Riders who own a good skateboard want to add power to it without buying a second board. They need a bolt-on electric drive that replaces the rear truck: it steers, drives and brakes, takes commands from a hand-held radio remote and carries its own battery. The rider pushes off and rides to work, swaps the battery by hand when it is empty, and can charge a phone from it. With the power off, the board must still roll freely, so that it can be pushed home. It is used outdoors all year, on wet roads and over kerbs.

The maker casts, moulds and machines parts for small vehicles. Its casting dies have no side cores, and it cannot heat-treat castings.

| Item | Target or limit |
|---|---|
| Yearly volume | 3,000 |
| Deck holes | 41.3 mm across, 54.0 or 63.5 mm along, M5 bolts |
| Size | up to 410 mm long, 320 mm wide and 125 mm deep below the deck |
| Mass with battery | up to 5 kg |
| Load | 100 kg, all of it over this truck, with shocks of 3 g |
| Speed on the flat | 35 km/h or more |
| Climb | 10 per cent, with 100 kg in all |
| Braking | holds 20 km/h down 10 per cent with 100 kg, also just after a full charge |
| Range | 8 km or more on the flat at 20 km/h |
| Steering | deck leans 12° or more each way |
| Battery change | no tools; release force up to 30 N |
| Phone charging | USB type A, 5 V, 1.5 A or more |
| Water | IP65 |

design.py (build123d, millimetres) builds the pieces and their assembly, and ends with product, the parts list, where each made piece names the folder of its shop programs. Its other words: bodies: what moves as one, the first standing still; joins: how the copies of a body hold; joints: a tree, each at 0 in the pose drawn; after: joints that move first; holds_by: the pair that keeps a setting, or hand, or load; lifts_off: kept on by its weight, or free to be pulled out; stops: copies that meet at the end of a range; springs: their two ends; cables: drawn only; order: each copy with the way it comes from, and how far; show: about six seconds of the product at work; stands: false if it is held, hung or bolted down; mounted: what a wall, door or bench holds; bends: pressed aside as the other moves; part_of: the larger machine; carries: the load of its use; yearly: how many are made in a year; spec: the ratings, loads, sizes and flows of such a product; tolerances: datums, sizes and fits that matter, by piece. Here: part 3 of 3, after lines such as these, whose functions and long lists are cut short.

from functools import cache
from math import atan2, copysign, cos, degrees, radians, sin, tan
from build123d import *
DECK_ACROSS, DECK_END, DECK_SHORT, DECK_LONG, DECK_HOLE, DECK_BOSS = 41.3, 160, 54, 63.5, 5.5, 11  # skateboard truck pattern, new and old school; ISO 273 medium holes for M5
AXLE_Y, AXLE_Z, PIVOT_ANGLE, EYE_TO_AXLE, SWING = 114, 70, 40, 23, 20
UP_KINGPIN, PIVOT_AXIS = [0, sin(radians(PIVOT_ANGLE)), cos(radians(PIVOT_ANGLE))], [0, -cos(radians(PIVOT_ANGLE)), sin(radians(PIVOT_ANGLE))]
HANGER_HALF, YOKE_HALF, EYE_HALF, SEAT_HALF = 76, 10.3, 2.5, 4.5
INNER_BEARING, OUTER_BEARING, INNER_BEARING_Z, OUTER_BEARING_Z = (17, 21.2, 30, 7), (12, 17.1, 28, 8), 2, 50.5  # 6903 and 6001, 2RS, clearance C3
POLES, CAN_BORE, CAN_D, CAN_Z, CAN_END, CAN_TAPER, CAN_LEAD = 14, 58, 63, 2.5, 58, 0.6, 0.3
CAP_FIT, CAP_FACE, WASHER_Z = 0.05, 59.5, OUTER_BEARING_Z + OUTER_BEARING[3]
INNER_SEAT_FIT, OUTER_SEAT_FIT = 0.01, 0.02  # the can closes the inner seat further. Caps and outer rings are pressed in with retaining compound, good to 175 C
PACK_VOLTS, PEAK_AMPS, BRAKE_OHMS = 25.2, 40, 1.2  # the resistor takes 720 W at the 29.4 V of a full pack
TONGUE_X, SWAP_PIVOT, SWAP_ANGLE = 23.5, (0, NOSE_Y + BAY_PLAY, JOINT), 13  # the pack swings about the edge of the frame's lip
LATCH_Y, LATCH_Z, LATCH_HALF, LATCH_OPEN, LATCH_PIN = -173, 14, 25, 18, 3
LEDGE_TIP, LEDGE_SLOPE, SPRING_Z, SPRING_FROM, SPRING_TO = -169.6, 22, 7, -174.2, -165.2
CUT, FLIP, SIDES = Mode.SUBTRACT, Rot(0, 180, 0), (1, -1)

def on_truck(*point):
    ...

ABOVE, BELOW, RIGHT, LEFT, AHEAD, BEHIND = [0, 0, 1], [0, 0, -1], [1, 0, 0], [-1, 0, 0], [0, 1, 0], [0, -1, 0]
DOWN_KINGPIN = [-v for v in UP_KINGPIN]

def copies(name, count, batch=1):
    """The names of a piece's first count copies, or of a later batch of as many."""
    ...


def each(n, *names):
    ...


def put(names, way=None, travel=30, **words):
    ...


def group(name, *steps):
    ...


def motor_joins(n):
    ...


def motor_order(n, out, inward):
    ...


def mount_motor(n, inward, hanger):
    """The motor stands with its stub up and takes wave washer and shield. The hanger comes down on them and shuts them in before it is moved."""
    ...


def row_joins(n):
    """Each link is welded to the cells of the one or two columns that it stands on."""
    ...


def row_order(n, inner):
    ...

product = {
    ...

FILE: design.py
    "joins": [
        ["Base-1", "Ejector spring-1", "stake"], *[[pad, "Base-1", "glue"] for pad in copies("Nose pad", 2)], ["Contact seal-1", "Blade plug-1", "glue"],
        ["Resistor clamp-1", "Brake resistor-1", "clamp"], *[[pad, "Frame-1", "glue"] for pad in copies("Thermal pad", 2)],
        *[[copy, "Frame-1", "press"] for copy in each(1, "Pivot cup", "Kingpin")], *motor_joins(1), *motor_joins(2), *row_joins(1), *row_joins(2),
        *[[*pair, "solder"] for pair in [*zip(copies("Short link", 3), copies("Short link", 3, 2)), copies("Plus link", 2), each(1, "Header", "Management board"), each(1, "Header", "Lamp board")]],
        *[[strip, "Cell holder-2", "glue"] for strip in copies("Foam strip", 2)], *[[plug, "Battery tub-1", "press"] for plug in copies("Screw plug", 6)],
        ["Button-1", "Light ring-1", "overmould"], ["Light ring-1", "Battery lid-1", "glue"], ["Charge cover-1", "Battery lid-1", "snap"], ["USB cover-1", "Battery lid-1", "snap"]],

    "joints": [
        {"name": "steer", "type": "hinge", "on": "frame", "moves": "hanger", "at": on_truck(0, 0, 0), "axis": PIVOT_AXIS, "range": [-SWING, SWING], "holds_by": ["Road bushing-1", "Hanger-1"]},
        *[{"name": wheel, "type": "hinge", "on": "hanger", "moves": wheel, "at": [s * HANGER_HALF, AXLE_Y, AXLE_Z], "axis": RIGHT} for s, wheel in zip(SIDES, ("right wheel", "left wheel"))],
        {"name": "release", "type": "hinge", "on": "frame", "moves": "latch", "at": [0, LATCH_Y, LATCH_Z], "axis": RIGHT, "range": [0, LATCH_OPEN]},
        {"name": "swap", "type": "hinge", "on": "frame", "moves": "battery", "at": SWAP_PIVOT, "axis": LEFT, "range": [0, SWAP_ANGLE], "after": {"release": LATCH_OPEN}, "lifts_off": True,
         "holds_by": ["Latch-1", "Battery tub-1"]}],
    "stops": [*[{"joint": "steer", "at": s * SWING, "between": ["Hanger-1", "Kingpin-1"]} for s in SIDES], {"joint": "release", "at": LATCH_OPEN, "between": ["Latch-1", "Base-1"]}],
    "bends": [["Ejector spring-1", "Battery tub-1"]],
    "springs": [{"copy": "Latch spring-1", "from": ["frame", [0, SPRING_TO, SPRING_Z]], "to": ["latch", [0, SPRING_FROM, SPRING_Z]]}],
    "order": [
        *motor_order(1, RIGHT, LEFT), *motor_order(2, LEFT, RIGHT),
        group("half axle", *mount_motor(1, LEFT, "Hanger-1")),
        group("axle", *mount_motor(2, RIGHT, "@half axle"), put(copies("Lead boot", 2), BELOW), put("Board bushing-1", DOWN_KINGPIN)),
        group("plug", put("Blade plug-1"), put("Connector collar-1", AHEAD), put("Contact seal-1", BEHIND)),
        group("latch", put("Latch-1"), put("Latch spring-1", AHEAD)),
        group("base", put("Base-1"), put(["Base gasket-1", *copies("Nose pad", 2)], ABOVE), put("Ejector spring-1", ABOVE), put("@latch", BELOW, 35), put("Latch pin-1", RIGHT, 120)),
        row_order(1, BEHIND), row_order(2, AHEAD),
        group("cells", put("@row 1"), put("@row 2", BEHIND), put([*copies("Long link", 3), "Minus link-1"], ABOVE), put(copies("Foam strip", 2), ABOVE)),
        group("socket", put("Blade socket-1"), put("Connector collar-2", AHEAD)),
        group("boards", put("Management board-1"), put("Header-1", ABOVE), put("Lamp board-1", ABOVE)),
        group("button", put("Light ring-1"), put("Button-1", BELOW)),
        group("lid", put("Battery lid-1"), put("@button", BELOW), put(["Charge cover-1", "USB cover-1"], ABOVE)),
        group("battery", put("Battery tub-1"), put("@cells", ABOVE), put("@socket", ABOVE), put("@boards", ABOVE), put("Battery seal-1", ABOVE), put("@lid", ABOVE),
              put(copies("Pack screw", 6), BELOW), put(copies("Screw plug", 6), BELOW)),
        put("Frame-1"), put("Pivot cup-1", PIVOT_AXIS, 16), put("Grommet-1", RIGHT), put("Grommet-2", LEFT), put("@axle", path=[[14 * v for v in PIVOT_AXIS], [0, 0, 60]]),
        put("Kingpin-1", DOWN_KINGPIN, 100), put("Road bushing-1", UP_KINGPIN), put("Kingpin washer-1", UP_KINGPIN), put("Kingpin nut-1", UP_KINGPIN),
        put("Brake resistor-1", BELOW), put("Resistor clamp-1", BELOW), put(copies("Clamp screw", 4), BELOW), put(copies("Thermal pad", 2), BELOW),
        put("Controller board-1", BELOW), put(copies("Board screw", 5), BELOW), put("@plug", BELOW), put("@base", BELOW, 35), put(copies("Base screw", 14), BELOW),
        put("@battery", turn={"at": SWAP_PIVOT, "axis": LEFT, "angle": SWAP_ANGLE}, path=[[0, -10, 2.3], [0, 0, 45]])],
    "show": [{"light": True, "seconds": 0.5}, {"move": {"right wheel": 720, "left wheel": 720}, "seconds": 1.5, "steady": True},
             {"move": {"steer": SWING, "right wheel": 1080, "left wheel": 1080}, "seconds": 0.7}, {"move": {"steer": -SWING, "right wheel": 1620, "left wheel": 1620}, "seconds": 1},
             {"move": {"steer": 0, "right wheel": 1800, "left wheel": 1800}, "seconds": 0.7}, {"move": {"release": LATCH_OPEN}, "seconds": 0.4}, {"move": {"swap": SWAP_ANGLE}, "seconds": 1.2}],
    "tolerances": {"Inner cap": {"features": [{"at": [(CAN_BORE + CAP_FIT) / 2, 0, CAN_Z + 2], "size": "js6"},
                                              {"at": [(INNER_BEARING[2] - INNER_SEAT_FIT) / 2, 0, INNER_BEARING_Z + 2], "size": "JS7"}]},
                   "Outer cap": {"features": [{"at": [(CAN_BORE + CAP_FIT) / 2, 0, CAN_END - 2], "size": "js6"}]}},
    "carries": [{"on": ["Tyre-1", "Tyre-2"], "newtons": 1000}],
    "spec": {"size": [370, 289, 110], "grams": 4100, "volts": PACK_VOLTS, "watts": 1000, "ip": 65, "mates": [["Frame-1", f"holes {DECK_ACROSS}"]],
             "loads": [{"joint": wheel, "newton_metres": 3} for wheel in ("right wheel", "left wheel")]},
}
